**Self-driving pavement delivery robot**

**Who and why**
- Operators of estates and campuses need small orders taken the last kilometre on pavements, without a driver.
- Recipients open a locked cargo space by phone.

**Work**
- Carries 20 kg, including one parcel of 250 × 280 × 320 mm.
- Goods pass in and out 600 to 850 mm above the ground.
- 6 km/h; fully laden, climbs and descends 10° ramps and holds there with the power off.
- Turns round on a 1.2 m wide pavement.
- Runs 4 hours at a mean draw of 160 W, then is back on the road within 10 minutes. Depot chargers are 36 V.

**Size and mass**
- At most 1,000 mm long and 600 mm wide.
- At most 50 kg empty, so two people can lift it.

**People and accidents**
- Cargo space opens by itself and shuts with one hand, at 30 N or less. A 500 N pull at its edge mustn't force it.
- Anything that sticks out takes a 200 N push.
- Emergency stop within 1 m from full speed on the level.
- Staff can push and open a dead robot.
- Driving laden into a wall at full speed mustn't damage the battery or its connection.

**Environment**
- IP55, strong sun, heavy rain, air up to 40 °C.

**Must take**
- Lidar: 102 mm across, 81 high; one central 1/4-20 thread, two 4 mm dowels 88.9 apart. It must see all round over the body.
- Stereo camera: 175 wide, 30 high, 43 deep; two M3 threads 110 apart in its back. It looks forward.

**Making it**
- 60 a year, by a small robot workshop with a few fitters.
- No steel production moulds.

The designer's answer:

## What 20 kg on a ramp asks

The pieces add up to about 58 kg, not the 50 allowed. I therefore size everything for 78 kg laden, or 765 N, on 200 mm tyres.

- **Ramp:** 765 N × sin 10° = 133 N, plus about 11 N of rolling drag. That is 144 N × 0.1 m / 4 = 3.6 N m a wheel.
- **Speed:** 1.67 m/s / 0.1 m = 16.7 rad/s, or 160 rpm.
- **Wall:** ½ × 78 kg × (1.67 m/s)² = 108 J.
- **Kerb:** I allow a 2 kN blow on one wheel.

## Layout

| Choice | Option | At the brief's limits | Result |
|---|---|---|---|
| Drive | Two driven wheels and castors | 7.2 N m a motor on the ramp, and still 6.5 at 70 kg laden: too near the 7 N m rating of a motor that fits the wheel | out |
| | Steered front wheels at 35° | Front corner sweeps a 1.6 m circle | out |
| | Four driven wheels, steered by skidding | Body sweeps 0.90 m | chosen |
| Cargo access | Side door | Bay floor is only 340 mm up | out |
| | Roof lid | Tub edge is 704 mm up | chosen |
| Energy | Fixed pack | 20 Ah / 5 A = 4 h of charging | out |
| | Pack in a drawer | Swapped through a rear hatch | chosen |

## A short wheelbase that doesn't rear up

Skidding pushes the tyres sideways. With friction of 0.7 and a 290 mm wheelbase, each wheel needs 191 N × 0.7 × 145/221 × 0.1 m = 8.8 N m. A 400 mm wheelbase would need 12.

The price is pitching. I put the battery low and forward, and the tub's middle 45 mm ahead of the rear axle. The laden centre of mass is then an estimated 121 mm ahead of the rear axle and 330 mm up. The robot tips backward at atan(121/330) = 20°, or at 765 N × 121/330 = 280 N of thrust. A dense load against the tub's rear wall brings that close to 200 N, so the controller holds the summed thrust to 170 N. This leaves (170 − 144) N / 78 kg = 0.3 m/s² of acceleration on the ramp.

## Motor, brake and axle inside the wheel

The axle beams' undersides lie only 17 mm above the axles' centres, too little for inboard gearmotors in line with the wheels. So each wheel has a direct-drive motor in a 138 mm drum: 7 N m rated and 18 peak, against 3.6 for the ramp and 8.8 for a moment in a turn.

- **Bearings:** 6002 and 6004, 59 mm apart. The kerb blow puts 2 kN × 62/59 = 2.1 kN on the 6002, below its static rating of about 2.8 kN.
- **Axle:** 20 mm, fixed, with an 11 mm bore for the leads. 2 kN × 101 mm / 714 mm³ = 283 MPa in the full round. At the rounded end of its flat I estimate 500, hence 42CrMo4 at 34 HRC.
- **Brakes:** spring-applied, 4 × 5 N m / 0.1 m = 200 N, against 133 N on the ramp.

Each pair of motors hangs on a 7.94 mm plate beam. Twice the laden weight on one beam bends it with 765 N × 121 mm / 883 mm³ = 105 MPa. Four rubber mounts carry each beam, and horn plates stop it after 2 mm fore or aft and 3 mm upward. There is no other suspension.

## A lid that opens itself but not for thieves

A 60 N gas strut lifts the lid to 80°. There its lever is 131 mm, so a hand at the rear edge needs about 60 × 131 / 444 = 18 N to start shutting it.

A 500 N pull at the middle of that edge puts 500 × 444/404 = 550 N on the latch, which holds 1,500 N. The striker bar behind the wire loop sees 275 N × 144 mm / 192 mm³ = 206 MPa, below the 240 MPa of 6061-T6.

## Rain, heat and a wall

The tub has no holes, and its edge sinks 2.5 mm into an 8 mm foam seal. Water from the lid's gap falls on the top frame, where foam kerbs make a tray with four drain hoses. Nose and tail lap under the sides, with a seal between. Two fans above screened slots draw air through filters. The sides' pegs stand in 4.5 × 8 mm slots, so hot panels can grow lengthwise.

An 8 mm bumper plate is clamped under the rails by four M8 screws. At 7 kN each and friction of 0.2 on both faces of the slots' lips it slips at 11 kN. Over the 10 mm to the battery tray that takes up 110 J, with 7 mm still left ahead of the battery's dock.

The bumper's underside is 142 mm up and the tray's 132, so a kerb between the two would pass the bumper and strike the tray. The same four screws therefore hold a 12 mm lip under it, which reaches down to 130 mm. The lip's front stands 8 mm back, which leaves about 5 mm to the sloping skirt. At the slip its bar sees 5.5 kN × 30 mm / 800 mm³ = 206 MPa, below the 240 of 6061-T6.

## Pieces for 60 a year

| Pieces | Material and process | What that asks of the shape |
|---|---|---|
| Nose, tail, lid, sides, skirt | ASA, thermoformed and routed | 3 mm wall, draft, 4 mm router corners |
| Tower, bezels, ribs, lugs, ducts | ASA, printed | A face to print on; layers along the load in lugs |
| Lid core | PETG, printed | Flat underside |
| Cargo tub | HDPE, rotationally moulded | 1.5° draft; edge routed to height |
| Rails, cross members, posts | 6063-T6 T-slot profile, sawn | Straight cuts, drilled holes |
| Deck, floors, tray, drawer | 5052-H32 sheet, laser-cut, some folded | Bend radius of one thickness |
| Beams, horn plates, bumper and its lip | 6061-T6 plate, laser-cut | Dowel holes and counterbores finished on the mill |
| Drums, covers, rims, wheel barrels | 6061-T6, turned | Bearing seats cut in one chucking |
| Axle blocks, hinge posts | 6061-T6, milled | Seats open to the cutter |
| Axles | 42CrMo4, turned, hardened, ground | Shoulders for the bearings |
| Clamp caps, vent screens, key plates | 304 stainless, sawn or laser-cut | Flat pieces |
| Kerbs and gaskets | Foam, laser-cut | One thickness each |

Tyres, stators, magnet rings, brakes, bearings, strut, latch, battery, drives, computer, router, sensors and lamps are bought.

## Wiring

The 36 V, 20 Ah pack plugs into a blind-mate dock, so no lead moves with the drawer. A 40 A fuse, main switch and contactor follow, then 20 A to each two-channel drive. Motor leads leave through the hollow axles. One contact of the stop button drops contactor and brakes; the other takes away the drives' torque-enable. A key switch lays a backup battery on the brakes, so a dead robot rolls.

## Assembly and service

The frame is bolted first, then come the mudguards and the two axles with their motors. Deck electronics, cargo floor, latch, top frame, tub and lid follow. Nose, tail, tower and sides go on next, then skirt, wheels, battery and front panel.

A side comes off after two screws behind the front panel and one under the skirt. The control board is reached from above, but only with the lid off and the tub out.

## Check against the brief

The model that follows still lacks three changes asked for here: the loss of 8 kg, a load stop in the tub and thicker pins for the strut. They hold up the release.

- **Load and parcel:** met; the tub is 294 × 322 mm inside at its floor and 364 deep, and 20 kg bend the cargo floor with about 196 N × 388 mm / 8 / 320 mm³ = 30 MPa, against 160.
- **Loading height:** met, 704 mm at the tub's edge, within 600 to 850.
- **6 km/h and 10° ramp:** met by calculation with the load near the tub's middle; the brakes hold 1.5 times the pull. A dense load against the tub's rear wall brings the tipping point close to 200 N, against the controller's limit of 170 N, and is to be tested. Braking while it rolls backward reaches that point with the brakes' 200 N, so a stop in the tub must first keep dense loads off that wall.
- **Turning:** met, 0.90 m over the rear corner cameras, against 1.2.
- **4 hours:** 720 Wh / 160 W = 4.5 h when new, and 4 until the pack has lost 11% and must be replaced; the mean draw is to be tested.
- **Ten-minute swap:** four screws, if the spare pack waits in a drawer of its own, since four nuts hold each pack in its drawer; to be tested.
- **36 V chargers:** met; the pack is 36 V, its charge leads sized for 5 A.
- **Size:** met, about 860 × 510 mm over stop button and aerials, of 1,000 × 600.
- **Mass:** missed, about 58 kg against 50. Motor wheels and frame are the heavy groups. They must lose 8 kg, with smaller motors and lighter sheets and profiles too, since drums, wheel barrels and plates weigh only 4 × 0.86 kg + 2.1 kg, or about 5.5 kg, in all. How far each can go has to be worked out against the kerb blow and the torque of a turn, and the thrust limit then set again below 170 N, since lighter wheels lower the tipping point; whether it still clears the ramp's pull, then 144 N × 70/78 = 129 N, is to be checked.
- **Opening by phone:** router and electric latch are in the model; the software has still to be written.
- **Lid:** opening by itself is to be tested: when shut, the strut gives at least 60 N × 81 mm = 4.9 N m, against about 4 of lid weight. Shutting starts at 18 N; the last push against seal and hook is to be tested. Latch and striker bar bear the 500 N pull at the edge's middle by calculation. At a corner, half the bar could take it all, with 412 MPa; its share has to be worked out, and the bar thickened if that passes 240. The lid's bonded skin, which the hand pulls on, is to be tested.
- **200 N push:** to be tested on tower, lidar and stop button. At the open lid's edge it pulls the strut with 200 N × 444 / 131 = 678 N, which its maker has to confirm; the arm sees 220 MPa of 240. The M5 threads of the strut's pins would see about 678 N × 6.3 mm / 7.5 mm³ = 570 MPa, above the 450 of A2-70 stainless steel, so the pins must be thicker. Each flank carries a puck aerial 14 mm high, since such a push at its tip would bend a whip about 4 mm thick. On a puck it pulls the nut with 200 N × 14 mm / 39.5 mm = 71 N, which presses the wall with 0.5 MPa. The right puck's reception is to be tested.
- **Emergency stop:** 108 J / 200 N = 0.54 m after the brakes bite; to be tested.
- **Dead robot:** met; separate keys release brakes and lid, and the brakes' key has to be held while pushing, for up to 1.5 Ah / 1.7 A = 0.9 h.
- **Wall:** to be tested. The bumper's 110 J exceed the 108 by only 2%, on an assumed friction; its slip force has to be measured, and its stroke lengthened if that falls short. The nose stands 30 mm ahead of the bumper and is crushed first; the deck's edge, 3 mm behind the bumper's face, is hit too. A kerb lower than 130 mm passes under the bumper's lip and meets the skirt, then the tyres; a higher one meets the lip or the bumper before the battery tray.
- **IP55, sun and 40 °C:** to be tested, once the heat inside is worked out.
- **Sensors:** both fit. The lidar stands 58 mm above the roof, and both aerials stay below it; a whip would hide up to 1° of its view. The open lid hides the rear, so the robot has to stand until it is shut.
- **60 a year without steel moulds:** moulds met, since resin and aluminium ones serve for shells and tub; the fitters' hours have to be worked out.

The weak spots still open are tyre scrub in every turn, almost no suspension on uneven paving, and the thrust limit that the short wheelbase needs. Tyre life needs a test, and the buyer must say how rough the paving is; rough paths would need sprung axles.

design.py (build123d, millimetres) builds the pieces and their assembly, and ends with product, the parts list, where each made piece names the folder of its shop programs. Part 1 of 5:

FILE: design.py
"""TARS pavement delivery robot: four hub motors, skid steering, a cargo tub under a locked lid, and a lidar tower.

The nose points to -y and the robot's left is +x. Shells, and what is bonded to them, are drawn about the point on the
ground between the wheels; wheel pieces about the wheel's centre, with z outward along the axle and y up.
"""

import functools
import math
from itertools import accumulate, pairwise

from build123d import *


SIDES = (1, -1)  # left, right
SHEET_ALLOY, BAR_ALLOY, PROFILE_ALLOY = "aluminium 5052-H32", "aluminium 6061-T6", "aluminium 6063-T6"
STAINLESS, SHAFT_STEEL, ASA, PETG, HDPE, FOAM = "stainless steel 304", "alloy steel 42CrMo4", "ASA", "PETG", "HDPE", "foam"
FOIL, THIN, SHEET, THICK, HEAVY, PLATE = 0.76, 1.52, 2.28, 3.04, 4.76, 7.94  # stock; sheet is bent to an inner radius of one thickness
CLEAR = {3: 3.4, 4: 4.5, 5: 5.5, 8: 9}  # clearance holes
CLINCH = {3: (4.2, 6.3, 1.5), 4: (5.4, 7.9, 2)}  # clinch nuts: hole, body, height
INSERT_HOLE, INSERT_DEPTH = 5, 11  # for M4 x 8 heat-set inserts
PILOT = 2.8  # for 3.5 mm tapping screws
EDGE_BREAK = 0.4  # chamfer on turned edges that a hand meets
DOWEL_HOLE, PEG_SUNK = 4.1, 7  # for 4 mm dowels, bonded in

# ---------------------------------------------------------------- skin
# Sealant fills the seams between fixed shells and between flank and waist, and beds tower, tower cap, camera bezel, foot ribs, main switch, speaker and grommets. It isn't drawn
PRINT_LAYER = 0.2
WALL, GAP, BOND_LINE = 3, 0.8, 0.1  # shell wall, the gap between two shells, and room for adhesive
CREASE, HALF_WIDTH = 198, 243  # where the crowned middle meets the sides, and the flat of the sides
GROUND_GAP, SEAM_Z = 67, 237
# Nose and tail step in at the crease, and lap under the sides with a seal between
LAP_X, LAP_DRAFT, LAP_R = (196.6, 204), 10, 5  # from the step to the edge; the step's draft and outer radius
LAP_GAP, LAP_SEAL_T = 2.8, 4  # the seal as squeezed, and free
DRAW_SCREWS = [(195.2, 335), (194.8, 505)]  # they draw each side's front edge on to it: x, z of their tabs
DRAW_REACH, DRAW_SLANT = 22, 24  # from a tab to the side, and the side's angle there
DRAW_TAB, DRAW_TAB_T = (34.3, 39, 24), 5  # from the screw to the step, and to the tab's tip; its width
CATCH_Z, CATCH_NECK, CATCH_HEAD = 500, (10, 8), (18, 3)  # on each post a stud holds the side in; diameter, length
WAIST_FLANGE_X, WAIST_FLANGE_T, WAIST_SEAL_T = 225, 5, 8  # the flange along a side's lower edge comes down on a seal on the deck
FOLD_Z, TUCK, TUMBLE = 407, 1.5, -1  # the sides lean in by these angles below and above this height
ROLL_SLOPE = 1.9  # how steeply a side leaves the crease, against its mean slope
# The crease from the chin over the roof to the tail: y, z, how far the middle is crowned past it, how wide the side rolls in to it.
OUTLINE = [
    (-375, 200, 38, 140), (-380, 300, 38, 142), (-379, 400, 37, 145), (-371, 480, 32, 145),
    (-351, 547, 28, 135), (-320, 600, 25, 119), (-282, 645, 21, 99), (-231, 685, 16, 76),
    (-174, 712, 12, 57), (-100, 727, 10, 47), (0, 729, 10, 46), (150, 728, 10, 46),
    (280, 726, 10, 45), (338, 723, 10, 44), (380, 706, 10, 43), (397, 665, 11, 44),
    (399, 610, 12, 48), (397, 520, 12, 52), (392, 400, 12, 54), (385, 290, 12, 54), (372, 200, 12, 54),
]
# The skirt from the seam down: z, y of the front crease, y of the rear crease, how far the sides draw in.
SKIRT = [(SEAM_Z, -377, 378, 0), (185, -374, 366, 3), (140, -362, 350, 6), (105, -343, 334, 9), (80, -320, 318, 14), (GROUND_GAP, -298, 302, 25)]
STEP = [(-450, 335), (160, 335), (239, 410), (450, 410)]  # joint between flank and waist: y, z
SWAGE, SWAGE_END = [(411, -378.4, -1), (402, -378.8, 2), (372, -379.9, -1)], 225  # the ledge along each flank: z, y of the crease, height over the skin; where it has run out
LID_FRONT, LID_REAR, LID_GAP, SWING_GAP = -114, 355, 2.5, 6
ARCH_R, WELL_X, BRAKE_NOTCH = 108, 152, (114, 80)  # wheel arch; its inner wall; the notch for the brake
TRIM_R = 4  # corners that the router leaves
PANEL_W, PANEL_H, PANEL_R, PANEL_Z = 311, 160, 50, 434
PANEL_SCREWS = [(s * 129, PANEL_Z + dz) for dz in (48, -48) for s in SIDES]
PANEL_BOSS, PANEL_SINK, GASKET = 12, 5, 1.5  # depth of a boss's seat under the skin; what is left under a screw's head; the gasket as squeezed
PANEL_SCREW_HOLE = 4.8  # ISO 273 coarse: panel and frame are both printed
FRONT_CAMERA_Z = 476
LAMP_X, LAMP_Z, LAMP_HOLE, LAMP_D, LAMP_DEPTH = 134, 305, 56, 52, 24
RANGER_X, RANGER_Z, RANGER_D, RANGER_LIFT = 182, 480, 25, 1.2
BEZEL_W, BEZEL_H, BEZEL_R, BEZEL_Z, BEZEL_SCREW_Z = 216, 62, 22, 643, 664
STEREO, STEREO_Y, STEREO_Z = (175, 30, 43), -303, 638  # width, height, depth; its face
STRIP_Y, STRIP_Z, STRIP_H = (-253, 374), 293, 19
GROOVE_DEPTH, GROOVE_FLARE = 4, 35  # the strip lies in a formed groove, whose walls have this draft
STRIP_PLUG_Y, STRIP_PLUG_HOLE, STRIP_TAPE = -228, 11, (16, 1)
SLOT, FRONT_SLOT, REAR_SLOT = (70, 12), (-315, STRIP_Z), (277, 354)
SIDE_CAMERA_Y, CORNER_CAMERA_X, CAMERA_Z, EYE_D, EYE_HOLE = 24, 221, 617, 42, 20
PUCK, PUCK_D = (-58, 622), 79  # one on each flank
STOP, MAIN_SWITCH, CHARGE = (0, 600), (85, 296), (150, 305)  # x, z on the tail
BRAKE_KEY, LID_KEY = (-100, 540), (100, 540)  # on the tail: they let go the brakes and the lid of a dead robot
BARREL_FLATS, KEY_PLATE, KEY_PLATE_SINK = 18, (50, 36), WALL + 0.3  # the double-D thread of a 22 mm lock, and the plate that keeps it from turning
ISOLATOR, ISOLATOR_FLANGE, ISOLATOR_SINK = (46, 32), (74, 4), WALL + 0.45  # the main switch's body; its flange's length and thickness; its depth under the skin
ISOLATOR_SCREWS, ISOLATOR_STUD_X = [(s * 29, 0) for s in SIDES], 12
SCREW_WELLS, WELL_D = {"front": (126, -389), "middle": (190, 0), "rear": (145, 358)}, 14
WELLS = {end: [(s * x, y) for s in SIDES] for end, (x, y) in SCREW_WELLS.items()}
HATCH_W, HATCH_H, HATCH_Z, HATCH_SCREW_X = 240, 82, 171, 45
TOWER_W, TOWER_FRONT, TOWER_REAR, TOWER_TOP, CAP_TOP = 202, -281, -139, 785, 802
TOWER_Y = (TOWER_FRONT + TOWER_REAR) / 2
TOWER_WAIST, TUNNEL_W, TUNNEL_TOP = (-261, 697), 84, 762
TOWER_LEG_X, TOWER_LEG_Y = 72, (-234, -160)
CAP_SCREWS = [(s * 91, y) for s in SIDES for y in (-59, 59)]
LIDAR_D, LIDAR_H, LIDAR_Z, LIDAR_DOWELS = 102, 81, 797, 88.9  # the usual lidar foot: 1/4-20 UNC between two 4 mm dowels
LIDAR_LEAD_X, LIDAR_LEAD_HOLE = -25, (16, 26)
LIDAR_GASKET, LIDAR_GASKET_SUNK = (72, 82, 2), 1.4  # bore, outside, free thickness: it is squeezed by 30%
MOAT, SCUPPER = 3, 10  # round the lidar's seat, and its way out to the rear
LIDAR_BUSH, LIDAR_BUSH_FLANGE = (6.8, 14), (32, 3)

# ---------------------------------------------------------------- wheels
TYRE_D, TYRE_W, TREAD_BLOCKS, TYRE_RIB_D = 200, 58, 30, 165
BEAD_D, BEAD_W, TYRE_SEAT_D, FLANGE_D = 140, 47, 144, 152  # the stock 5.5 inch bead, stretched on between two flanges: it slips at 70 N m, four times the motor's peak
HALF_TRACK, AXLE_Y, AXLE_Z = 221, 145, TYRE_D / 2
RIM_D, RIM_FACE, RIM_LIP, RIM_SEAT_D, RIM_BORE_D = 122, 26, 3, 104, 94
SPOKES, SPOKE_W, WINDOW_R, WINDOW_CORNER = 10, 4, (23, 46), 3.5
WHEEL_BOLTS, WHEEL_BOLT_R, BOLT_PAD, BOLT_PAD_R = 5, 30, 3, 36
HUB_D, HUB_H, HUB_CAP_D = 40, 7, 43
# The motor inside each wheel
DRUM_D, DRUM_BORE, DRUM_WALL, DRUM_END = 138, 124, 8, -56
DRUM_WAIST_D, DRUM_WAIST = 129, (-43.5, -5)  # between the cover's threads and the wheel's shoulder
HUB_HOLES, HUB_HOLE_D = [(s * x, y) for s in SIDES for x, y in ((17, 11.5), (9, -18.5))], 14  # they lighten the stator hub, clear of keyway and threads
STACK, STATOR_D, STATOR_BORE, SLOTS, POLES, AIR_GAP = (-44, -16), 110, 62, 27, 30, 0.5
COIL_R, COIL_HEAD = (37, 51), 6
OUTER_BEARING, INNER_BEARING, SHAFT_SEAL = (15, 32, 9), (20, 42, 12), (20, 30, 5)  # 6002, 6004: bore, outside, width
END_PLAY, BEARING_PRESS = 0.2, 0.02  # the outer rings turn with the wheel, so they sit tight (N7), each against a shoulder
COVER_T, COVER_SCREWS, COVER_SCREW_R, COVER_BOSS_D, COVER_BOSS_END, SPIGOT = 4, 6, 65.5, 50, -76, 6
COVER_CLOCK = 10  # one screw stands so many degrees out of step, so the cover and its pole ring go back on in one position only
ENCODER_R, ENCODER_SUNK = (23, 30), 1  # the pole ring, centred in a recess; the drive learns its angle to the magnets once, on the bench
O_RING, O_GROOVE = (120, 1.5), (121.6, 2, DRUM_END + 2)  # groove: diameter, width, start
SQUARE, SQUARE_D, SQUARE_END = 28, 34, -85  # drives the brake disc
BRAKE_D, BRAKE_Z, BRAKE_SCREW_X = 84, (-101, -78), 30
BRAKE_O_RING, BRAKE_GROOVE = (20, 2), (23.2, 2.7, BRAKE_Z[0] + 3)  # groove: diameter, width, start
AXLE_D, AXLE_BORE, AXLE_END, COLLAR_D, AXLE_FLAT, FLAT_R = 20, 11, -135, 25, 8.5, 1.5
LEAD_HOLE, LEAD_Z = 9, -50
KEY, KEY_Z, KEY_SEAT = (6, 6, 20), -30, 3.5  # DIN 6885 A
ENCODER_SCREWS = [(s * 21, -10) for s in SIDES]
BLOCK_L, BLOCK, BLOCK_H, BLOCK_FOOT, CLAMP_BOLT_X, CLAMP_CAP = 72, 30, 25, -7.9, 17, (52, 12)
BLOCK_DOWEL, BLOCK_DOWEL_X, BLOCK_DOWEL_SUNK, DOWEL_FIT = (6, 16), 29, 8.5, 0.02  # pressed into the block, and a slip fit in the beam
DOWEL_SLOT = (7, BLOCK_DOWEL[0] + DOWEL_FIT)  # length, width: one dowel of each block sits in a hole of the beam, the other in a slot that points at that hole

# ---------------------------------------------------------------- chassis and frame
BEAM_Z = AXLE_Z + BLOCK_FOOT + BLOCK_H
BEAM_TOP = BEAM_Z + PLATE
BEAM_L, BEAM_W = 2 * (HALF_TRACK + BRAKE_Z[0]) - 2, 126
MOUNT_D, MOUNT_H, MOUNT_Y = 30, 25, 46
HORN_PLAY, HORN_RISE, HORN_SCREW_Y, BEAM_EAR = 2, 3, 62, (5, 17)  # a beam meets its horn plates before a tyre has used 7 of the 8 mm to its arch
RAIL, BAR = 30, 20  # T-slot profiles 30 x 60 and 20 x 20
T_SLOT = {BAR: (6.2, 1.8, 11, 6.3, 4.2), RAIL: (8.2, 2.2, 16.5, 9, 6.8)}  # mouth, lip, width, depth, core hole
RAIL_X, RAIL_Y, RAIL_Z = 100, (-255, 345), BEAM_TOP + MOUNT_H
POST_X, POST_Y, POST_THREAD = 204, (-175, 335), 20
POST_SEAT = (10, T_SLOT[BAR][3])  # counterbore: a post's screw bears on the cross member's core, with 85 MPa at 4 kN
CROSS_Y, CROSS_Z = (POST_Y[0], 60, POST_Y[1]), RAIL_Z + 2 * RAIL
DECK_Z = CROSS_Z + BAR
DECK_TOP = DECK_Z + SHEET
DECK_EDGE = [(110, -385), (116, -372), (192, -368), (214, -328), (232, -270), (232, 330), (214, 356), (196, 369), (165, 372), (162, 344), (128, 344), (125, 374)]
DECK_SEAL = [(141, -394.5), (170, -386), (197.5, -376), (211, -350), (228, -310), (233.5, -290), (237, -270), (237, 334), (235, 340.5), (227.5, 351), (216.5, 361.5), (198, 375), (164, 378.5),
             (164, 364), (194, 361), (216, 346), (224, 333), (224, -270), (206, -326), (187, -360), (141, -362)]  # its outer edge is drawn free: the skirt presses it in by 2
DECK_SEAL_T, WEEPS = 5, [(236, -AXLE_Y), (236, AXLE_Y)]
WAIST_SEAL = [(137.5, -371), (197, -370), (207, -352), (217, -328), (233.5, -272), (233.5, 334), (219, 355), (205, 367), (196, 374), (156.5, 372),
              (156.5, 363), (194, 363), (205, 355), (215, 346), (225, 330), (225, -270), (207, -326), (188, -362), (137.5, -362)]
TRAY_Z, TRAY_H, TRAY_SCREW_Y = BEAM_TOP + 7, 46, (-220, 40, 300)
DRAWER_Z, DRAWER_W, DRAWER_LIP, DRAWER_FRONT, BATTERY_PAD = TRAY_Z + SHEET, 162, 18, -345, 5
BATTERY, BATTERY_Y = (150, 320, 70), -160  # well forward: with the tub full of 20 kg the robot tips backward only past 20 degrees
BATTERY_STUDS = [(s * 55, y) for s in SIDES for y in (-169, 169)]
DOCK, DOCK_Y, DOCK_Z, DOCK_SCREW_X = (80, 30, 25), DRAWER_FRONT - SHEET, DRAWER_Z + SHEET + BATTERY[2] / 2, 48  # the socket that the pack slides into
DOCK_PLUG, DOCK_TAIL, GUIDE_D, GUIDE_X, GUIDE_L = (50, 20, 14), (36, 18, 23), 5, 33, 22
BUMPER_Y, BUMPER_BAR, BUMPER_ARM, BUMPER_FACE = (-388, -216), 28, 24, 140
BUMPER_SCREWS = [(s * RAIL_X, y) for s in SIDES for y in (-245, -226)]
BUMPER_LIP_FRONT, BUMPER_LIP_T, BUMPER_LIP_SINK = -380, 12, 3  # the lip under the bumper: its front, its thickness, and how deep the screws' heads are sunk
BUMPER_LIP_Z = RAIL_Z - PLATE - BUMPER_LIP_T
FLOOR_Z, FLOOR_LIP, FLOOR_SCREW_Z = 327.5, 30, 20
FLOOR_TOP = FLOOR_Z + THICK
BOARD_WINDOW, FUSE_WINDOW, FUSE_WINDOW_D = (190, 140), (143, 290), 64  # in the cargo floor: with the tub out, the control board and the drives' fuses are reached from above
FLOOR_KERB_Y, FLOOR_KERB_W, FLOOR_KERB_H, FLOOR_DRAINS = (42, 344), 7, 8, [(s * 152, 82) for s in SIDES]
TOP_Z = 686
TOP_EDGE = [(205, -188), (216, -178), (228, -110), (228, 345), (186, 383)]
BRIDGE_Z, BRIDGE_SCREW_Z, STEREO_SCREW_X, STEREO_PLUG_X = 604, 630, 55, 25
TUB_W, TUB_L, TUB_Y, TUB_TOP, TUB_R, TUB_DRAFT = 320, 348, 100, 703.5, 40, 1.5
TUB_FOOT, TUB_FEET = (20, 6), [(s * x, y) for s in SIDES for x, y in [(125, -25), *[(x, y) for x in (42, 125) for y in (62, 148, 234)]]]
TUB_Z = FLOOR_TOP + TUB_FOOT[1]
BUFFER_D, TUB_BUFFERS = 15, [*[(s * x, TUB_Y + y) for s in SIDES for x, y in ((TUB_W / 2, 0), (112, -TUB_L / 2))], (0, TUB_Y + TUB_L / 2)]  # the tub stands between them
LUG_X, WAIST_PEG_Y, FLANK_PEG_Y, PEG_SLOT = 220, (-245, 290), (-20, 290), (4.5, 8)  # the slots let a side grow in the sun
FOOT_SCREWS = [(s * x, y) for x, y in ((90, -372), (118, 362)) for s in SIDES]  # a driver passes the main switch
ROOF_SCREWS = [(s * 120, y) for y in (-138, 370) for s in SIDES]
GUARD_SCREW_X, GUARD_WALL = (168, 212), 2.4
FAN, FAN_T, FAN_HOLES, DUCT_X, FAN_Z = 60, 15, 50, 222, 400
FAN_FILTER, FAN_HOOD_T, FAN_HOOD_WALL, FAN_HOOD_Z = (42, 70, 5), 12, 1.6, 305  # the hood's depth and wall, and its lower end
SCREEN, SCREEN_SLIT, SCREEN_PITCH, SCREEN_SLITS = (76, 19), 0.9, 1.7, 41

# ---------------------------------------------------------------- lid, strut and lock
HINGE_Y, HINGE_Z, PIN_HOLE, LID_OPEN = -92, 717, 13, 80
PIN_D, PIN_L, HINGE_PIN_L, PIN_THREAD = 6, 12, 25, 9.5  # shoulder screws, ISO 7379
LID_PLATE_Z, SEAL_T, SEAL_W = 709, 8, 12
LID_ARM, LID_ARM_X, LID_ARM_SCREW_Y = (12, 420), 169, (16, 90, 230, 404)  # square bar and length; its middle; behind the axis
HINGE_POST_T, HINGE_POST_X, HINGE_FOOT_Y = 11, 175.8, (4, 18)
FRAME_SCREWS = [(s * POST_X, HINGE_Y + y) for s in SIDES for y in (-8, 30)]  # lead the hinges' load into the top rails
LID_RIB, LID_RIB_X, LID_RIB_Y, LID_SHIELD_Y = 5, 130, (4, 164, 326), 340
LID_SCREWS = [*[(s * LID_RIB_X, y) for s in SIDES for y in LID_RIB_Y], *[(s * 15, LID_RIB_Y[-1]) for s in SIDES]]
LID_PLATE_X = LID_ARM_X + LID_ARM[0] / 2
# The lid has no handle. The strut gives 6.2 N m shut and 7.9 open against 4 of weight, so the lid rises when it is unlocked; a hand shuts it with 20 N.
STRUT_LEVER, STRUT_TUBE, STRUT_PLATE, STRUT_SCREW_PITCH = 150, 255, (BAR, 56, 6.35), 36
STRUT_TOP, STRUT_FOOT = (HINGE_Y + STRUT_LEVER, HINGE_Z), (POST_Y[1], 540)  # y, z of its two pins
STRUT_X = (LID_PLATE_X + POST_X - BAR / 2 - STRUT_PLATE[2]) / 2
LATCH, LATCH_FOOT, LATCH_SCREWS = (64, 52, 16), -28, [(s * 24, -16) for s in SIDES]  # the case of the slam latch, about its hook's pivot
LATCH_Y, HOOK_Z, HOOK_T, HOOK_OPEN = POST_Y[1] - BAR / 2 - HEAVY, 660, 4, 20
STRIKER_Y, STRIKER_Z, STRIKER_D = LATCH_Y - LATCH[2] / 2, 693, 5
STRIKER_SCREW_X, STRIKER_BAR_SCREW_X = 18, 152
LOCK_BRACKET_H, HOOK_SLOT = 40, ((9, STRIKER_Y), (32, 8))
LOCK_SCREWS = [(s * POST_X, TOP_Z - BAR - z) for s in SIDES for z in (10, 30)]
STRUT_SLOT = ((STRUT_X, 128), (19, 116))
KERB_W, KERB_H, SPLASH_X = 4, 10, STRUT_X + STRUT_SLOT[1][0] / 2
GUTTER_EDGE = [(214, -129), (226, -108), (226, -60), (213, -45), (213, 352), (200, 367), (146, 367), (140, 361.5)]  # it takes in the lid's gap and the holes for the hinge pins
DRAINS, HOSE, HOSE_Z = [(s * 176, y) for s in SIDES for y in (-114, 351.5)], (9, 12), (DECK_Z - 15, TOP_Z - 7)
FLOOR_HOSE_Z = (HOSE_Z[0], FLOOR_TOP - (TOP_Z + SHEET - HOSE_Z[1]))

# ---------------------------------------------------------------- electrics
FOOT_T = 3
# Units on the deck: size of the case, screw holes, places.
UNITS = {
    "Computer": ((130, 140, 62), [(x, y) for x in (-50, 50) for y in (-77, 77)], [(0, -275)]),
    "Motor drive": ((128, 97, 31), [(x, y) for x in (-70, 70) for y in (-35, 35)], [(s * 86, 160) for s in SIDES]),
    "Converter": ((58, 74, 32), [(-35, 0), (35, 0)], [(-170, 255)]),
    "Contactor": ((40, 40, 48), [(-26, 0), (26, 0)], [(-40, 312)]),
    "Main fuse": ((52, 24, 16), [(-32, 0), (32, 0)], [(135, -215)]),  # behind the front panel
    "Drive fuses": ((50, 60, 24), [(0, -36), (0, 36)], [(140, 280)]),
    "Backup battery": ((56, 76, 40), [(-34, 0), (34, 0)], [(-135, -82)]),
    "Converter fuse": ((52, 24, 16), [(-32, 0), (32, 0)], [(-135, 314)]),
    "Minus bar": ((66, 20, 16), [(-39, 0), (39, 0)], [(-25, 262)]),
}
SPEAKER_D, SPEAKER_H, CONE_D, SPEAKER_SCREWS = 60, 26, 48, [(-36, 0), (36, 0)]
SPEAKER_X, SPEAKER_Y, SPEAKER_Z, THROAT_W = 197, -296, 315, 40
ROUTER, ROUTER_HOLES, ROUTER_Y = (84, 74, 26), [(30, -43), (-30, 43)], -170
IMU, IMU_HOLES, IMU_AT = (36, 26, 14), [(0, -19), (0, 19)], (-15, -222)
BOARD, BOARD_T, BOARD_Y, STANDOFF = (170, 130), 1.6, -45, 10
BOARD_HOLES = [(x, y) for x in (-80, 80) for y in (-60, 60)] + [(s * x, y) for s in SIDES for x, y in ((62, 0), (27, 60), (27, -60))]
BOARD_COVER_SCREWS, BOARD_GASKET = [(s * x, BOARD_Y + y) for s in SIDES for x, y in ((55, -78), (103, 0), (55, 78))], (2, 1.4)  # the gasket free, and as squeezed
GROMMETS, GROMMET_HOLE = [(s * 130, y) for s in SIDES for y in (-17, 17)] + [(165, -335)], 22
DECK_TIES = {"feed 1": (-188, 170), "feed 2": (-188, 105), "trunk 1": (150, -100), "trunk 2": (172, 60), "trunk 3": (184, 230),
             **{f"sensors {s}": (s * 165, -262) for s in SIDES}}
FLOOR_TIES = {"t0": (-65, 285), "t1": (0, 220), "t2": (0, 75), "corner": (-125, 335), "feed": (-125, 50), "router": (56, -165), "precharge front": (45, 75), "precharge rear": (45, 230),
              **{f"{name} {s}": (s * x, y) for s in SIDES for name, x, y in (("fan", 125, 228), ("lights", 150, -172))}}  # under the cargo floor
COAX_TIE, BEAM_TIE_X, DOCK_TIE_X = (135, -150), 62, 64
TOP_TIE_Y = (-110, 60, 230)  # under the top rails


# ================================================================ features that many pieces share
def level(z):
    """Sketch plane with (x, y); it extrudes upward."""
    return Plane.XY.offset(z)


def lengthwise(x):
    """Sketch plane with (y, z); it extrudes to the robot's left."""
    return Plane.YZ.offset(x)


def crosswise(y):
    """Sketch plane with (x, z); it extrudes forward."""
    return Plane.XZ.offset(-y)


def both_sides(half):
    """A whole outline from its half at +x."""
    return [*half, *[(-x, y) for x, y in reversed(half)]]


def bolt_circle(radius, count, start=0):
    angles = [math.radians(start + 360 * k / count) for k in range(count)]
    return [(radius * math.cos(a), radius * math.sin(a)) for a in angles]


def bosses(plane, points, d, height, mode=Mode.ADD):
    with BuildSketch(plane) as circles:
        with Locations(*points):
            Circle(d / 2)
    extrude(circles.sketch, amount=height, dir=plane.z_dir, mode=mode)


def holes(plane, points, d, depth):
    bosses(plane, points, d, depth, Mode.SUBTRACT)


def pads(plane, points, size, height, radius=0, mode=Mode.ADD):
    with BuildSketch(plane) as rectangles:
        with Locations(*points):
            if radius:
                RectangleRounded(*size, radius)
            else:
                Rectangle(*size)
    extrude(rectangles.sketch, amount=height, dir=plane.z_dir, mode=mode)


def pockets(plane, points, size, depth, radius=0):
    pads(plane, points, size, depth, radius, Mode.SUBTRACT)


def prism(plane, corners, height, radius=0, mode=Mode.ADD):
    with BuildSketch(plane) as outline:
        Polygon(*corners, align=None)
        if radius:
            fillet(outline.vertices(), radius)
    extrude(outline.sketch, amount=height, dir=plane.z_dir, mode=mode)


def hexagon(z, across_flats, height, at=(0, 0), mode=Mode.ADD):
    with BuildSketch(level(z)) as outline:
        with Locations(at):
            RegularPolygon(across_flats / 2, 6, major_radius=False)
    extrude(outline.sketch, amount=height, mode=mode)


def revolved(profile, mode=Mode.ADD):
    """Revolves corners (diameter, z) about z."""
    with BuildSketch(Plane.XZ) as section:
        Polygon(*[(d / 2, z) for d, z in profile], align=None)
    revolve(section.sketch, axis=Axis.Z, mode=mode)


def ring(bore, outside, z0, z1, mode=Mode.ADD):
    revolved([(bore, z0), (outside, z0), (outside, z1), (bore, z1)], mode)


def mirrored(part):
    with BuildPart() as other:
        add(part.mirror(Plane.YZ))
    return other.part


# ================================================================ the skin
RUN = [0, *accumulate(math.dist(a[:2], b[:2]) for a, b in pairwise(OUTLINE))]


@functools.cache
def crease_normals():
    crease = Edge.make_spline([Vector(0, y, z) for y, z, *_ in OUTLINE], parameters=RUN)
    return [Vector(1, 0, 0).cross(crease.tangent_at((0, y, z))) for y, z, *_ in OUTLINE]


def side_view(x, offsets, foot):
    """The crease, moved outward row by row and closed at the height foot."""
    points = [Vector(x, y, z) + normal * by for (y, z, *_), normal, by in zip(OUTLINE, crease_normals(), offsets)]
    chin, tail = points[0], points[-1]
    below = Wire.make_polygon([tail, (x, tail.Y, foot), (x, chin.Y, foot), chin], close=False)
    return Wire([Edge.make_spline(points, parameters=RUN), *below.edges()])


def crown_offsets(x, depth):
    return [crown * (1 - (x / CREASE) ** 2) - depth * math.hypot(1, 2 * crown * x / CREASE**2) for _, _, crown, _ in OUTLINE]


def crown_section(x, depth):
    return side_view(x, crown_offsets(x, depth), 170 - depth)


@functools.cache
def crown_body(depth=0):
    """Nose, roof and tail as one solid, this deep under the skin."""
    past = CREASE + 10 + depth
    return Solid.make_loft([crown_section(x, depth) for x in (-past, 0, past)])


def rolled(u):
    """How far a side has come out, from the crease (0) to its flat (1)."""
    return ROLL_SLOPE * u - (ROLL_SLOPE - 1) * u * u


def roll_end(z):
    """How much of its roll a side has run through where it meets its flat, at a height below the fold."""
    share = (on_flank(1, 0, z).origin.X - CREASE) / (HALF_WIDTH - CREASE)
    return (ROLL_SLOPE - math.sqrt(ROLL_SLOPE**2 - 4 * (ROLL_SLOPE - 1) * share)) / (2 * (ROLL_SLOPE - 1))


def on_flank(side, y, z):
    """The plane of a side's flat at that place, with z outward and x level."""
    lean = math.radians(TUMBLE if z > FOLD_Z else TUCK)
    x = HALF_WIDTH + (z - FOLD_Z) * math.tan(lean)
    return Plane((side * x, y, z), x_dir=(0, side, 0), z_dir=(side * math.cos(lean), 0, -math.sin(lean)))


@functools.cache
def side_body(depth=0):
    """The left side as one solid, this deep under the skin."""
    rise = HALF_WIDTH - CREASE

    def section(u):
        slope = ROLL_SLOPE - 2 * (ROLL_SLOPE - 1) * u
        sunk = depth / math.hypot(1, slope)
        offsets = [-roll * u - (depth * math.hypot(roll, rise * slope) - sunk * roll) / (rise * slope) for *_, roll in OUTLINE]
        return side_view(CREASE + (rise + 0.2) * rolled(u) - sunk, offsets, 170 - depth)

    body = Solid.make_loft([section(u) for u in (-0.12, 0.16, 0.44, 0.72, 1)])
    for z in (SEAM_Z, CAMERA_Z):
        body = body.split(on_flank(1, 0, z).offset(-depth), Keep.BOTTOM)
    return body


@functools.cache
def flank_body(depth=0):
    """The left side with its ledge, this deep under the skin."""
    rise, roll = HALF_WIDTH - CREASE, OUTLINE[2][3]

    def section(z, crease, proud):
        flat, out = on_flank(1, 0, z).origin.X, proud - depth
        start, end = -0.1, 0.92
        slopes = [Vector(rise * (ROLL_SLOPE - 2 * (ROLL_SLOPE - 1) * u), roll) for u in (start, end)]
        front, corner = [Vector(CREASE + rise * rolled(u), crease + roll * u, z) + slope.cross(Vector(0, 0, 1)).normalized() * out for u, slope in zip((start, end), slopes)]
        corner = Vector(min(corner.X, flat + out), corner.Y, z)
        curve = Edge.make_bezier(front, front + slopes[0] * (end - start) / 2, corner)
        rear = Vector(flat - depth + min(proud, -0.2), SWAGE_END, z)
        return Wire([curve, *Wire.make_polygon([corner, rear, (front.X + 5, SWAGE_END, z), front], close=False).edges()])

    return side_body(depth) + Solid.make_loft([section(*row) for row in SWAGE], ruled=True)


@functools.cache
def step_body(depth=0):
    """Nose, roof and tail as far as the steps at both creases, this deep under the skin."""
    lean, corner, reach = math.radians(LAP_DRAFT), LAP_X[0] - 0.9 * depth, (LAP_R - depth) * 2 / 3
    flat, peak = crown_offsets(corner - reach, depth), crown_offsets(corner, depth)

    def on_step(side, down):
        return side_view(side * (corner + down * math.sin(lean)), [out - down * math.cos(lean) for out in peak], 170 - depth)

    def edge(side):
        middle = side_view(side * (corner - reach * (1 - math.sin(lean)) / 4), [(a + 3 * b - reach * math.cos(lean)) / 4 for a, b in zip(flat, peak)], 170 - depth)
        return [Solid.make_loft([crown_section(side * (corner - reach), depth), middle, on_step(side, reach)]), Solid.make_loft([on_step(side, reach), on_step(side, 24)])]

    return Solid.make_loft([crown_section(s * (corner - reach), depth) for s in (-1, 0, 1)]) + [*edge(1), *edge(-1)]


@functools.cache
def lapped_body(depth=0):
    """Nose, roof and tail with the laps under both sides, this deep under the skin."""
    lap = flank_body(WALL + LAP_GAP + depth).split(lengthwise(LAP_X[0] - depth))
    return step_body(depth) + [lap, lap.mirror(Plane.YZ)]


@functools.cache
def groove_body(depth=0):
    """What the left side loses to the groove of its light strip, this deep under the skin."""
    rise, roll, flare = HALF_WIDTH - CREASE, OUTLINE[-2][3], math.tan(math.radians(GROOVE_FLARE))
    floor, play = GROOVE_DEPTH + depth, 0.2 + depth * math.tan(math.radians(90 - GROOVE_FLARE) / 2)

    def slope(u):
        return Vector(rise * (ROLL_SLOPE - 2 * (ROLL_SLOPE - 1) * u), -roll)

    def section(edge, sunk):
        spread = play + (floor - sunk) * flare
        z = STRIP_Z + edge * (STRIP_H / 2 + spread)
        flat, crease = on_flank(1, 0, z).origin.X - sunk, on_tail(CREASE, z).origin.Y

        def corner(u):
            return Vector(CREASE + rise * rolled(u), crease - roll * u, z) - Vector(0, 0, sunk).cross(slope(u).normalized())

        last = (on_tail(CREASE, STRIP_Z).origin.Y - STRIP_Y[1]) / roll
        onward = -slope(last).normalized()
        start, bend, end = Vector(flat, STRIP_Y[0] - spread, z), Vector(flat, corner(roll_end(z)).Y, z), corner(last) + onward * spread
        outside = [end + (onward.cross(Vector(0, 0, 1)) + onward * flare) * 20, (flat + 20, crease, z), start + Vector(1, -flare) * 20]
        return Wire([Edge.make_three_point_arc(bend, corner((roll_end(z) + last) / 2), end), *Wire.make_polygon([end, *outside, start, bend], close=False).edges()])

    half = [(0.9, floor), (1, floor - 0.1), (1, depth - 1)]  # the floor eases into the walls
    return Solid.make_loft([section(s * edge, sunk) for s in (-1, 1) for edge, sunk in half[::s]], ruled=True)


@functools.cache
def waist_body(depth=0):
    """The left side with its groove, this deep under the skin."""
    return side_body(depth) - groove_body(depth)


def skirt_at(z, column):
    """A column of SKIRT, faired between its rows."""
    line = Edge.make_spline([Vector(row[column], row[0]) for row in SKIRT])
    a, b = min(pairwise(line @ (k / 200) for k in range(201)), key=lambda pair: abs(pair[0].Y + pair[1].Y - 2 * z))
    return a.X + (b.X - a.X) * (z - a.Y) / (b.Y - a.Y)


@functools.cache
def skirt_plan(z):
    """The control points of the eight parabolas round the skirt. At the seam they are the plan of the shells above."""
    rise = HALF_WIDTH - CREASE
    flat, u = on_flank(1, 0, SEAM_Z).origin.X - CREASE, roll_end(SEAM_Z)
    (*_, nose_crown, nose_roll), (*_, tail_crown, tail_roll) = OUTLINE[0], OUTLINE[-1]
    front, rear, x, bulge = skirt_at(z, 1), skirt_at(z, 2), CREASE - skirt_at(z, 3), rise * ROLL_SLOPE * u / 2
    left = [(x, front), (x + bulge, front + nose_roll * u / 2), (x + flat, front + nose_roll * u), (x + flat, (front + rear) / 2),
            (x + flat, rear - tail_roll * u), (x + bulge, rear - tail_roll * u / 2), (x, rear)]
    return [Vector(px, py, z) for px, py in [*left, (0, rear + 2 * tail_crown), *both_sides(left)[len(left):], (0, front - 2 * nose_crown)]]


@functools.cache
def skirt_body(depth=0):
    """The skirt as one solid, this deep under the skin."""
    def section(z, lift):
        plan, points = skirt_plan(z), []
        for before, point, after, above in zip(plan[-1:] + plan, plan, plan[1:] + plan, skirt_plan(z + 0.5)):
            climb = above - point
            a, b = [leg.cross(climb).normalized() for leg in (point - before, after - point)]
            inward = (a + b) * (-depth / (1 + a.dot(b)))
            points.append(point + inward + climb * ((lift * depth - inward.Z) / climb.Z))
        return Wire([Edge.make_bezier(*(points + points)[k:k + 3]) for k in range(0, len(points), 2)])

    rows = [(SEAM_Z + 8, 0), (212, 0), (185, 0.1), (160, 0.2), (138, 0.3), (118, 0.3), (102, 0.4), (90, 0.5), (80, 0.6), (73, 0.8), (GROUND_GAP, 1)]
    return Solid.make_loft([section(*row) for row in rows])


def on_skin(body, start, way):
    """The plane that touches a body where a ray meets it, with z outward and x level."""
    point, normal = min(body.find_intersection_points(Axis(start, way)), key=lambda hit: (hit[0] - Vector(start)).length)
    return Plane(point, x_dir=Vector(0, 0, 1).cross(normal), z_dir=normal)


@functools.cache
def on_nose(x, z):
    return on_skin(crown_body(), (x, -500, z), (0, 1, 0))


@functools.cache
def on_tail(x, z):
    return on_skin(crown_body(), (x, 500, z), (0, -1, 0))


@functools.cache
def on_roof(x, y):
    return on_skin(crown_body(WALL / 2), (x, y, CAP_TOP), (0, 0, -1)).offset(WALL / 2)


@functools.cache
def on_corner(side):
    return on_skin(side_body() if side > 0 else side_body().mirror(Plane.YZ), (side * CORNER_CAMERA_X, 500, CAMERA_Z), (0, -1, 0))


@functools.cache
def draw_seat(side, x, z):
    """Where the boss of a draw screw meets its tab, with z inboard and x toward the crease."""
    skin = on_skin(side_body(WALL), (x + DRAW_REACH, -500, z), (0, 1, 0))
    return Plane((side * x, skin.origin.Y, z), x_dir=(0, skin.z_dir.Y, skin.z_dir.Z), z_dir=(-side, 0, 0))


def keep_layer(body, outer, inner=None):
    """Keeps what lies between two depths under the skin."""
    add(body(outer), mode=Mode.INTERSECT)
    if inner is not None:
        add(body(inner), mode=Mode.SUBTRACT)


# ================================================================ thermoformed shells
TOWER_HOLE = 25  # for its four legs and the lidar's leads
TOWER_HOLES = [*[(s * TOWER_LEG_X, y) for s in SIDES for y in TOWER_LEG_Y], (-TOWER_LEG_X, TOWER_Y + 8)]
WELL_MOUTHS = {"front": (160, 60), "rear": (153, 44)}  # z, height
ARCH_D = 2 * ARCH_R - 0.2
BARREL_HOLE, SWITCH_HOLE, STUD_HOLE = 18.5, 22.5, 10.5  # for M18 sensors, 22 mm panel switches and M10 studs


def make_nose():
    with BuildPart() as nose:
        pads(level(SEAM_Z + GAP), [(0, LID_FRONT - 200)], (2 * LAP_X[1], 400), 600)
        keep_layer(lapped_body, 0, WALL)
        pockets(crosswise(-340), [(0, PANEL_Z)], (PANEL_W, PANEL_H), 100, PANEL_R)
        pockets(crosswise(-240), [(0, BEZEL_Z)], (BEZEL_W, BEZEL_H), 120, BEZEL_R)
        holes(crosswise(-340), [(s * LAMP_X, LAMP_Z) for s in SIDES], LAMP_HOLE, 100)
        for at in TOWER_HOLES:
            holes(on_roof(*at).offset(2), [(0, 0)], TOWER_HOLE, -8)
        for side in SIDES:
            holes(on_nose(side * RANGER_X, RANGER_Z).offset(2), [(0, 0)], BARREL_HOLE, -8)
    return nose.part


def make_tail():
    with BuildPart() as tail:
        pads(level(SEAM_Z + GAP), [(0, LID_REAR + 50)], (2 * LAP_X[1], 100), 600)
        keep_layer(lapped_body, 0, WALL)
        for place in (STOP, MAIN_SWITCH, CHARGE, BRAKE_KEY, LID_KEY):
            holes(on_tail(*place).offset(2), [(0, 0)], SWITCH_HOLE, -8)
        holes(on_tail(*MAIN_SWITCH).offset(2), ISOLATOR_SCREWS, CLEAR[5], -8)
    return tail.part


def make_lid():
    with BuildPart() as lid:
        prism(level(TOP_Z), both_sides([(CREASE - LID_GAP, LID_FRONT + SWING_GAP), (CREASE - LID_GAP, LID_REAR - LID_GAP)]), 100)
        keep_layer(crown_body, 0, WALL)
    return lid.part


def side_trim(side, end):
    """The outline of the flank (1), above the joint, or of the waist (-1), below it, as far as the height end."""
    return [*[(y, z + side * GAP / 2) for y, z in STEP], (STEP[-1][0], end), (STEP[0][0], end)]


@functools.cache
def flank():
    """The left flank without the hole of its aerial."""
    with BuildPart() as shell:
        prism(lengthwise(CREASE + GAP / 2), side_trim(1, CAP_TOP), 60, TRIM_R)
        keep_layer(flank_body, 0, WALL)
        holes(lengthwise(CREASE), [(HINGE_Y, HINGE_Z)], PIN_HOLE, 60)
        holes(lengthwise(CREASE), [(SIDE_CAMERA_Y, CAMERA_Z)], EYE_HOLE, 60)
        holes(on_corner(1).offset(2), [(0, 0)], EYE_HOLE, -9)
    return shell.part


def make_left_flank():
    with BuildPart() as shell:
        add(flank())
        holes(on_flank(1, *PUCK).offset(1), [(0, 0)], BARREL_HOLE, -6)
    return shell.part


def make_right_flank():
    with BuildPart() as shell:
        add(flank().mirror(Plane.YZ))
        holes(on_flank(-1, *PUCK).offset(1), [(0, 0)], BARREL_HOLE, -6)
    return shell.part


@functools.cache
def make_left_waist():
    with BuildPart() as waist:
        prism(lengthwise(CREASE + GAP / 2), side_trim(-1, SEAM_Z + GAP), 60, TRIM_R)
        keep_layer(waist_body, 0, WALL)
        holes(lengthwise(CREASE), [(STRIP_PLUG_Y, STRIP_Z)], STRIP_PLUG_HOLE, 60)
        pockets(lengthwise(CREASE), [FRONT_SLOT, REAR_SLOT], SLOT, 60, TRIM_R)
    return waist.part


def make_right_waist():
    return mirrored(make_left_waist())


def wheel_notch(side, y):
    """What the skirt's floor loses to one wheel and its brake."""
    x, half = BRAKE_NOTCH[0], BRAKE_NOTCH[1] / 2
    edge = [(260, ARCH_R), (WELL_X, ARCH_R), (WELL_X, half), (x, half)]
    return [(side * px, y + py) for px, py in [*edge, *[(px, -py) for px, py in reversed(edge)]]]


def well_mouth(end):
    """Where a screw well breaks through the skirt's slope; its ends have the router's radius."""
    z, height = WELL_MOUTHS[end]
    reach, swell = height / 2 - TRIM_R, WELL_D / 2 - TRIM_R
    centre = (reach**2 - swell**2) / (2 * swell)
    tip = Vector(0, reach) + Vector(centre, reach).normalized() * TRIM_R
    with BuildSketch() as mouth:
        with BuildLine():
            for s in SIDES:
                ThreePointArc((s * tip.X, z - tip.Y), (s * WELL_D / 2, z), (s * tip.X, z + tip.Y))
                ThreePointArc((tip.X, z + s * tip.Y), (0, z + s * height / 2), (-tip.X, z + s * tip.Y))
        make_face()
    return mouth.sketch


def make_skirt():
    mouths = {end: well_mouth(end) for end in WELL_MOUTHS}
    with BuildPart() as skirt:
        pads(level(0), [(0, 0)], (600, 1000), SEAM_Z - GAP)
        keep_layer(skirt_body, 0, WALL)
        for side in SIDES:
            holes(lengthwise(side * CREASE), [(y, AXLE_Z) for y in (-AXLE_Y, AXLE_Y)], ARCH_D, side * 60)
            for y in (-AXLE_Y, AXLE_Y):
                prism(level(0), wheel_notch(side, y), AXLE_Z, 2 * TRIM_R, Mode.SUBTRACT)
        holes(level(0), WELLS["middle"], WELL_D, SEAM_Z)
        for end, outline in mouths.items():
            y = SCREW_WELLS[end][1]
            with BuildSketch(crosswise(y)):
                with Locations(*[(x, 0) for x, _ in WELLS[end]]):
                    add(outline)
            extrude(amount=30, both=True, mode=Mode.SUBTRACT)
        pockets(crosswise(420), [(0, HATCH_Z)], (HATCH_W, HATCH_H), 100, TRIM_R)
    return skirt.part


# ================================================================ printed covers
def panel_seat(x, z):
    """Where a boss of the front panel meets its frame."""
    return crosswise(round(on_nose(x, z).origin.Y) + PANEL_BOSS)


def front_camera_seat():
    return Plane((0, round(on_nose(0, FRONT_CAMERA_Z).origin.Y), FRONT_CAMERA_Z), x_dir=(1, 0, 0), z_dir=(0, -1, 0))


def make_front_panel():
    with BuildPart() as panel:
        pads(crosswise(-340), [(0, PANEL_Z)], (PANEL_W - 3 * GAP, PANEL_H - 3 * GAP), 100, PANEL_R - 1.5 * GAP)
        keep_layer(crown_body, 0, WALL)
        for screw in PANEL_SCREWS:
            seat = panel_seat(*screw)
            with BuildPart():
                bosses(seat, [screw], 19, 2 * PANEL_BOSS)
                keep_layer(crown_body, WALL / 2)
            holes(seat, [screw], PANEL_SCREW_HOLE, PANEL_BOSS)
            holes(seat.offset(PANEL_SINK), [screw], 14, 2 * PANEL_BOSS)
        seat = front_camera_seat()
        bosses(seat, [(0, 0)], 32, -8)
        with Locations(on_nose(0, FRONT_CAMERA_Z).offset(-1.5).location):  # the raised ring round the lens
            Cone(21, 16.5, 4, align=(Align.CENTER, Align.CENTER, Align.MIN))
        holes(seat, [(0, 0)], 28, 10)
        holes(seat, [(0, 0)], BARREL_HOLE, -8)
    return panel.part


def make_camera_bezel():
    width, height, depth = STEREO
    back = crosswise(STEREO_Y + depth)
    with BuildPart() as bezel:
        pads(back, [(0, BEZEL_Z)], (BEZEL_W - 2 * GAP, BEZEL_H - 2 * GAP), 100, BEZEL_R - GAP)
        add(crown_body(WALL), mode=Mode.SUBTRACT)
        with BuildSketch(back) as sleeve:
            with Locations((0, STEREO_Z)):
                SlotOverall(width + 9, height + 10)
        extrude(amount=100)
        bosses(back, [(0, BEZEL_SCREW_Z)], 15, 50)
        keep_layer(crown_body, -1)
        extrude(sleeve.sketch, amount=depth + 3)  # the hood over the lenses
        with BuildSketch(back):
            with Locations((0, STEREO_Z)):
                SlotOverall(width + 2, height + 3)
        extrude(amount=100, mode=Mode.SUBTRACT)
        holes(back, [(0, BEZEL_SCREW_Z)], CLEAR[4], 15)
        holes(back.offset(15), [(0, BEZEL_SCREW_Z)], 10, 50)
    return bezel.part


def tower_feet():
    """The front legs stand on the sensor bridge and the rear ones on the top frame."""
    return [(s * TOWER_LEG_X, y, z + SHEET) for y, z in zip(TOWER_LEG_Y, (BRIDGE_Z, TOP_Z)) for s in SIDES]


def make_tower():
    waist_y, waist_z = TOWER_WAIST
    tunnel = [(0, TUNNEL_TOP - 100)]
    with BuildPart() as tower:
        prism(lengthwise(-TOWER_W / 2), [(TOWER_FRONT, TOWER_TOP), TOWER_WAIST, (waist_y - 7, waist_z - 12), (waist_y - 7, waist_z - 45), (TOWER_REAR - 3, waist_z - 45), (TOWER_REAR, TOWER_TOP)], TOWER_W)
        fillet(tower.edges().filter_by(Axis.X).sort_by_distance((0, *TOWER_WAIST))[0], 12)  # the front sweeps out into its foot
        fillet([e for e in tower.edges() if abs(e.center().X) > 1 and waist_z - 44 < e.center().Z < TOWER_TOP - 1], 2)
        with BuildPart(mode=Mode.SUBTRACT):
            prism(lengthwise(WALL - TOWER_W / 2), [(TOWER_FRONT + WALL, TOWER_TOP), (waist_y + WALL, waist_z), (waist_y + WALL, waist_z - 45),
                                                  (TOWER_REAR - 3 - WALL, waist_z - 45), (TOWER_REAR - WALL, TOWER_TOP)], TOWER_W - 2 * WALL)
            pockets(crosswise(0), tunnel, (TUNNEL_W + 2 * WALL, 200 + 2 * WALL), 400, TUNNEL_W / 2 + WALL - 0.5)
            pockets(level(TOWER_TOP), [(x * 1.03, TOWER_Y + y * 1.05) for x, y in CAP_SCREWS], (20, 20), -18, 5)
        pockets(crosswise(0), tunnel, (TUNNEL_W, 200), 400, TUNNEL_W / 2 - 0.5)
        for side in SIDES:  # gussets toward the lid
            prism(lengthwise(side * (TOWER_W / 2 - WALL)), [(TOWER_REAR - 3, 748), (TOWER_REAR - 3, 720), (LID_FRONT - 2, 720), (LID_FRONT - 2, 737)], -side * 10)
        add(crown_body(-0.3), mode=Mode.SUBTRACT)
        for x, y, z in tower_feet():
            pads(level(TOWER_TOP), [(math.copysign(TOWER_LEG_X + TOWER_W / 2 - 1, x) / 2, y)], (TOWER_W / 2 - 1 - TOWER_LEG_X, 4), -50)
            bosses(level(TOWER_TOP), [(x, y)], 18, -math.floor((TOWER_TOP - z) / PRINT_LAYER) * PRINT_LAYER)
            holes(level(z), [(x, y)], INSERT_HOLE, INSERT_DEPTH)
        holes(level(TOWER_TOP), [(x, TOWER_Y + y) for x, y in CAP_SCREWS], INSERT_HOLE, -INSERT_DEPTH)
    return tower.part

def make_tower_cap():
    height, seat = CAP_TOP - TOWER_TOP, LIDAR_Z - TOWER_TOP
    with BuildPart() as cap:
        pads(level(0), [(0, 0)], (TOWER_W, TOWER_REAR - TOWER_FRONT), height, 3)
        fillet(cap.edges().group_by(Axis.Z)[-1], 2)
        chamfer(cap.edges().group_by(Axis.Z)[0], 0.5)
        with BuildSketch(level(height)):  # the low dome round the lidar
            Ellipse(TOWER_W / 2 - 8, (TOWER_REAR - TOWER_FRONT) / 2 - 3)
        with BuildSketch(level(height + 7)):
            Ellipse(TOWER_W / 2 - 27, (TOWER_REAR - TOWER_FRONT) / 2 - 9)
        with BuildSketch(level(height + 11)):
            Ellipse(LIDAR_D / 2 + 5, LIDAR_D / 2 + 4)
        loft()
        prism(lengthwise(-TOWER_W / 2), [(-70, height), (-LIDAR_D / 2, height), (-15, height + 12), (-70, height + 12)], TOWER_W, mode=Mode.SUBTRACT)  # it falls away in front
        holes(level(seat), [(0, 0)], LIDAR_D + 2, 30)
        ring(LIDAR_D + 2 - 2 * MOAT, LIDAR_D + 2, seat - MOAT, seat, Mode.SUBTRACT)  # the lidar's edge drips into it
        pockets(level(seat - MOAT), [(0, LIDAR_D / 2 + 14)], (SCUPPER, 30), 30)
        ring(LIDAR_GASKET[0] - 1, LIDAR_GASKET[1] + 1, seat - LIDAR_GASKET_SUNK, seat, Mode.SUBTRACT)
        holes(level(0), CAP_SCREWS, CLEAR[4], height)
        pockets(level(height - 4), [(x + math.copysign(6, x), y + math.copysign(6, y)) for x, y in CAP_SCREWS], (28, 28), 10, 6)  # the screws sit in open corners
        holes(level(0), [(0, 0)], LIDAR_BUSH[1] + 2 * BOND_LINE, seat)
        holes(level(seat), [(0, s * LIDAR_DOWELS / 2) for s in SIDES], DOWEL_HOLE, -8)
        pockets(level(0), [(LIDAR_LEAD_X, 0)], LIDAR_LEAD_HOLE, seat, 6)
    return cap.part


LIDAR_BUSH_OUTSIDE = [(LIDAR_BUSH[1] - 1, LIDAR_Z - TOWER_TOP), (LIDAR_BUSH[1], LIDAR_Z - TOWER_TOP - 0.5), (LIDAR_BUSH[1], 0), (LIDAR_BUSH_FLANGE[0], 0), (LIDAR_BUSH_FLANGE[0], -LIDAR_BUSH_FLANGE[1])]


def make_lidar_bush():
    """The screw clamps it to the lidar, metal on metal; even its whole 1.6 kN would press the flange on the cap with only 2.5 MPa."""
    bore = LIDAR_BUSH[0]
    with BuildPart() as bush:
        revolved([(bore, LIDAR_BUSH_OUTSIDE[0][1]), *LIDAR_BUSH_OUTSIDE, (bore, LIDAR_BUSH_OUTSIDE[-1][1])])
    return bush.part


def make_lidar_gasket():
    """Rings the holes of lead and screw."""
    bore, outside, t = LIDAR_GASKET
    with BuildPart() as gasket:
        bosses(level(0), [(0, 0)], outside, t)
        holes(level(0), [(0, 0)], bore, t)
    return gasket.part


def make_battery_hatch():
    seat, screws = crosswise(RAIL_Y[1] + SHEET), [(s * HATCH_SCREW_X, RAIL_Z + RAIL / 2) for s in SIDES]
    with BuildPart() as hatch:
        pads(crosswise(420), [(0, HATCH_Z)], (HATCH_W - 2 * GAP, HATCH_H - 2 * GAP), 100, TRIM_R)
        add(skirt_body(WALL), mode=Mode.SUBTRACT)
        bosses(seat, screws, 18, -50)
        keep_layer(skirt_body, 0)
        holes(seat, screws, CLEAR[4], -10)
        holes(seat.offset(-10), screws, 10, -50)
    return hatch.part


EYE_BACK, EYE_FRONT, EYE_THREAD = -8, 6, 14  # the camera comes from inside, and a ring on its M14 x 1 nose holds it
LENS_RING_D, LENS_RING_T, LENS_RING_SUNK = 18, 3.5, 3


def eye(skirt):
    """A raised lens bezel whose rim reaches this far under its seat."""
    with BuildPart() as bezel:
        revolved([(0, -skirt), (EYE_D, -skirt), (EYE_D, 1.5), (EYE_D - 3, 4.5), (EYE_D - 9, EYE_FRONT), (0, EYE_FRONT)])
    return bezel.part


def camera_bore():
    holes(level(EYE_BACK), [(0, 0)], EYE_THREAD + 0.4, EYE_FRONT - EYE_BACK)
    holes(level(EYE_FRONT), [(0, 0)], LENS_RING_D + 0.6, -LENS_RING_SUNK)


def make_side_bezel():
    with BuildPart() as bezel:
        add(eye(0))
        bosses(level(0), [(0, 0)], EYE_HOLE - 0.4, EYE_BACK)
        camera_bore()
    return bezel.part


@functools.cache
def make_left_corner_bezel():
    with BuildPart() as bezel:
        add(eye(6))
        add(side_body(-0.1).moved(on_corner(1).location.inverse()), mode=Mode.SUBTRACT)
        bosses(level(1), [(0, 0)], EYE_HOLE - 0.4, EYE_BACK - 1)
        camera_bore()
    return bezel.part


def make_right_corner_bezel():
    return mirrored(make_left_corner_bezel())


def make_ranger_bezel():
    """The raised collar round a ranger, which clamps it to the nose."""
    with BuildPart() as bezel:
        revolved([(BARREL_HOLE, 0), (RANGER_D + 6.5, 0), (RANGER_D + 5.5, 2), (RANGER_D + 3, 5), (RANGER_D + 0.5, 5), (RANGER_D + 0.5, RANGER_LIFT), (BARREL_HOLE, RANGER_LIFT)])
    return bezel.part


# ================================================================ pieces bonded inside the shells
# Ribs, lugs and wells are screwed and pegged to a spare frame, and the shell is bonded to them there, with shims in its seams.
def panel_outline(grown, mode=Mode.ADD):
    pads(crosswise(-340), [(0, PANEL_Z)], (PANEL_W + 2 * grown, PANEL_H + 2 * grown), 100, PANEL_R + grown, mode)


def make_panel_frame():
    with BuildPart() as frame:
        panel_outline(9)
        panel_outline(-10, Mode.SUBTRACT)
        add(crown_body(WALL + 6), mode=Mode.SUBTRACT)
        for x, z in PANEL_SCREWS:
            toward = math.degrees(math.atan2(math.copysign(1, z - PANEL_Z), math.copysign(1, x)))
            with BuildSketch(panel_seat(x, z).offset(-INSERT_DEPTH - 2)):
                with Locations(Location((x, z), toward) * Pos(11, 0)):
                    SlotCenterToCenter(22, 14)
            extrude(amount=40)
        keep_layer(crown_body, WALL)
        with BuildPart(mode=Mode.SUBTRACT):  # the ledge for the gasket
            panel_outline(0.5)
            add(crown_body(WALL + GASKET), mode=Mode.SUBTRACT)
        for screw in PANEL_SCREWS:
            holes(panel_seat(*screw), [screw], 20, 30)
            holes(panel_seat(*screw), [screw], INSERT_HOLE, -INSERT_DEPTH)
    return frame.part


def make_panel_gasket():
    with BuildPart() as gasket:
        panel_outline(-2)
        panel_outline(-8, Mode.SUBTRACT)
        keep_layer(crown_body, WALL - 0.5, WALL + GASKET)
    return gasket.part


def lamp_seat(side):
    return Plane((side * LAMP_X, round(on_nose(LAMP_X, LAMP_Z).origin.Y) + LAMP_DEPTH + 2, LAMP_Z), x_dir=(1, 0, 0), z_dir=(0, -1, 0))


@functools.cache
def make_left_lamp_cup():
    seat = lamp_seat(1)
    with BuildPart() as cup:
        bosses(seat.offset(-WALL), [(0, 0)], LAMP_HOLE + 12, 50)
        keep_layer(crown_body, WALL)
        holes(seat, [(0, 0)], LAMP_D + 1, 50)
        holes(seat, [(0, 0)], STUD_HOLE, -WALL)
    return cup.part


def make_right_lamp_cup():
    return mirrored(make_left_lamp_cup())


RIB_FOOT = 5


def foot_rib(well, screws):
    """Holds the lower edge of nose or tail on the deck, and takes two screws of the skirt."""
    (x, y), way = well, math.copysign(1, well[1])
    inner = way * min(abs(screws[0][1]), abs(y)) - way * 10
    wells = [(s * x, y) for s in SIDES]
    with BuildPart() as rib:
        pads(level(DECK_TOP), [(0, inner + way * 35)], (2 * x + 24, 70), 34)
        add(crown_body(WALL + 4), mode=Mode.SUBTRACT)
        pads(level(DECK_TOP), [(0, inner + way * 35)], (2 * x + 24, 70), RIB_FOOT)
        pads(level(DECK_TOP), [(px, inner + way * 35) for px in (-x, 0, x)], (14, 70), INSERT_DEPTH + 4)
        keep_layer(crown_body, WALL)
        with BuildPart(mode=Mode.SUBTRACT):  # room for the rim of the skirt
            pads(level(DECK_TOP), [(0, inner + way * 35)], (400, 80), SEAM_Z + GAP - DECK_TOP)
            add(crown_body(WALL + 1), mode=Mode.SUBTRACT)
        holes(level(DECK_TOP), screws, CLEAR[4], RIB_FOOT)
        holes(level(DECK_TOP), wells, INSERT_HOLE, INSERT_DEPTH)
    return rib.part


def make_nose_rib():
    return foot_rib(SCREW_WELLS["front"], FOOT_SCREWS[:2])


def make_tail_rib():
    return foot_rib(SCREW_WELLS["rear"], FOOT_SCREWS[2:])


def roof_rib(screws):
    """Holds the upper edge of nose or tail on the top frame."""
    x, y = screws[0]
    with BuildPart() as rib:
        pads(level(TOP_Z + SHEET), [(0, y)], (2 * x + 30, 16), 60)
        keep_layer(crown_body, WALL)
        pockets(crosswise(y + 10), [(0, TOP_Z)], (2 * x - 30, 36), 20, 10)
        holes(level(TOP_Z + SHEET), screws, INSERT_HOLE, INSERT_DEPTH)
    return rib.part


def make_front_roof_rib():
    return roof_rib(ROOF_SCREWS[:2])


def make_rear_roof_rib():
    return roof_rib(ROOF_SCREWS[2:])


WELL_ROOF = 8
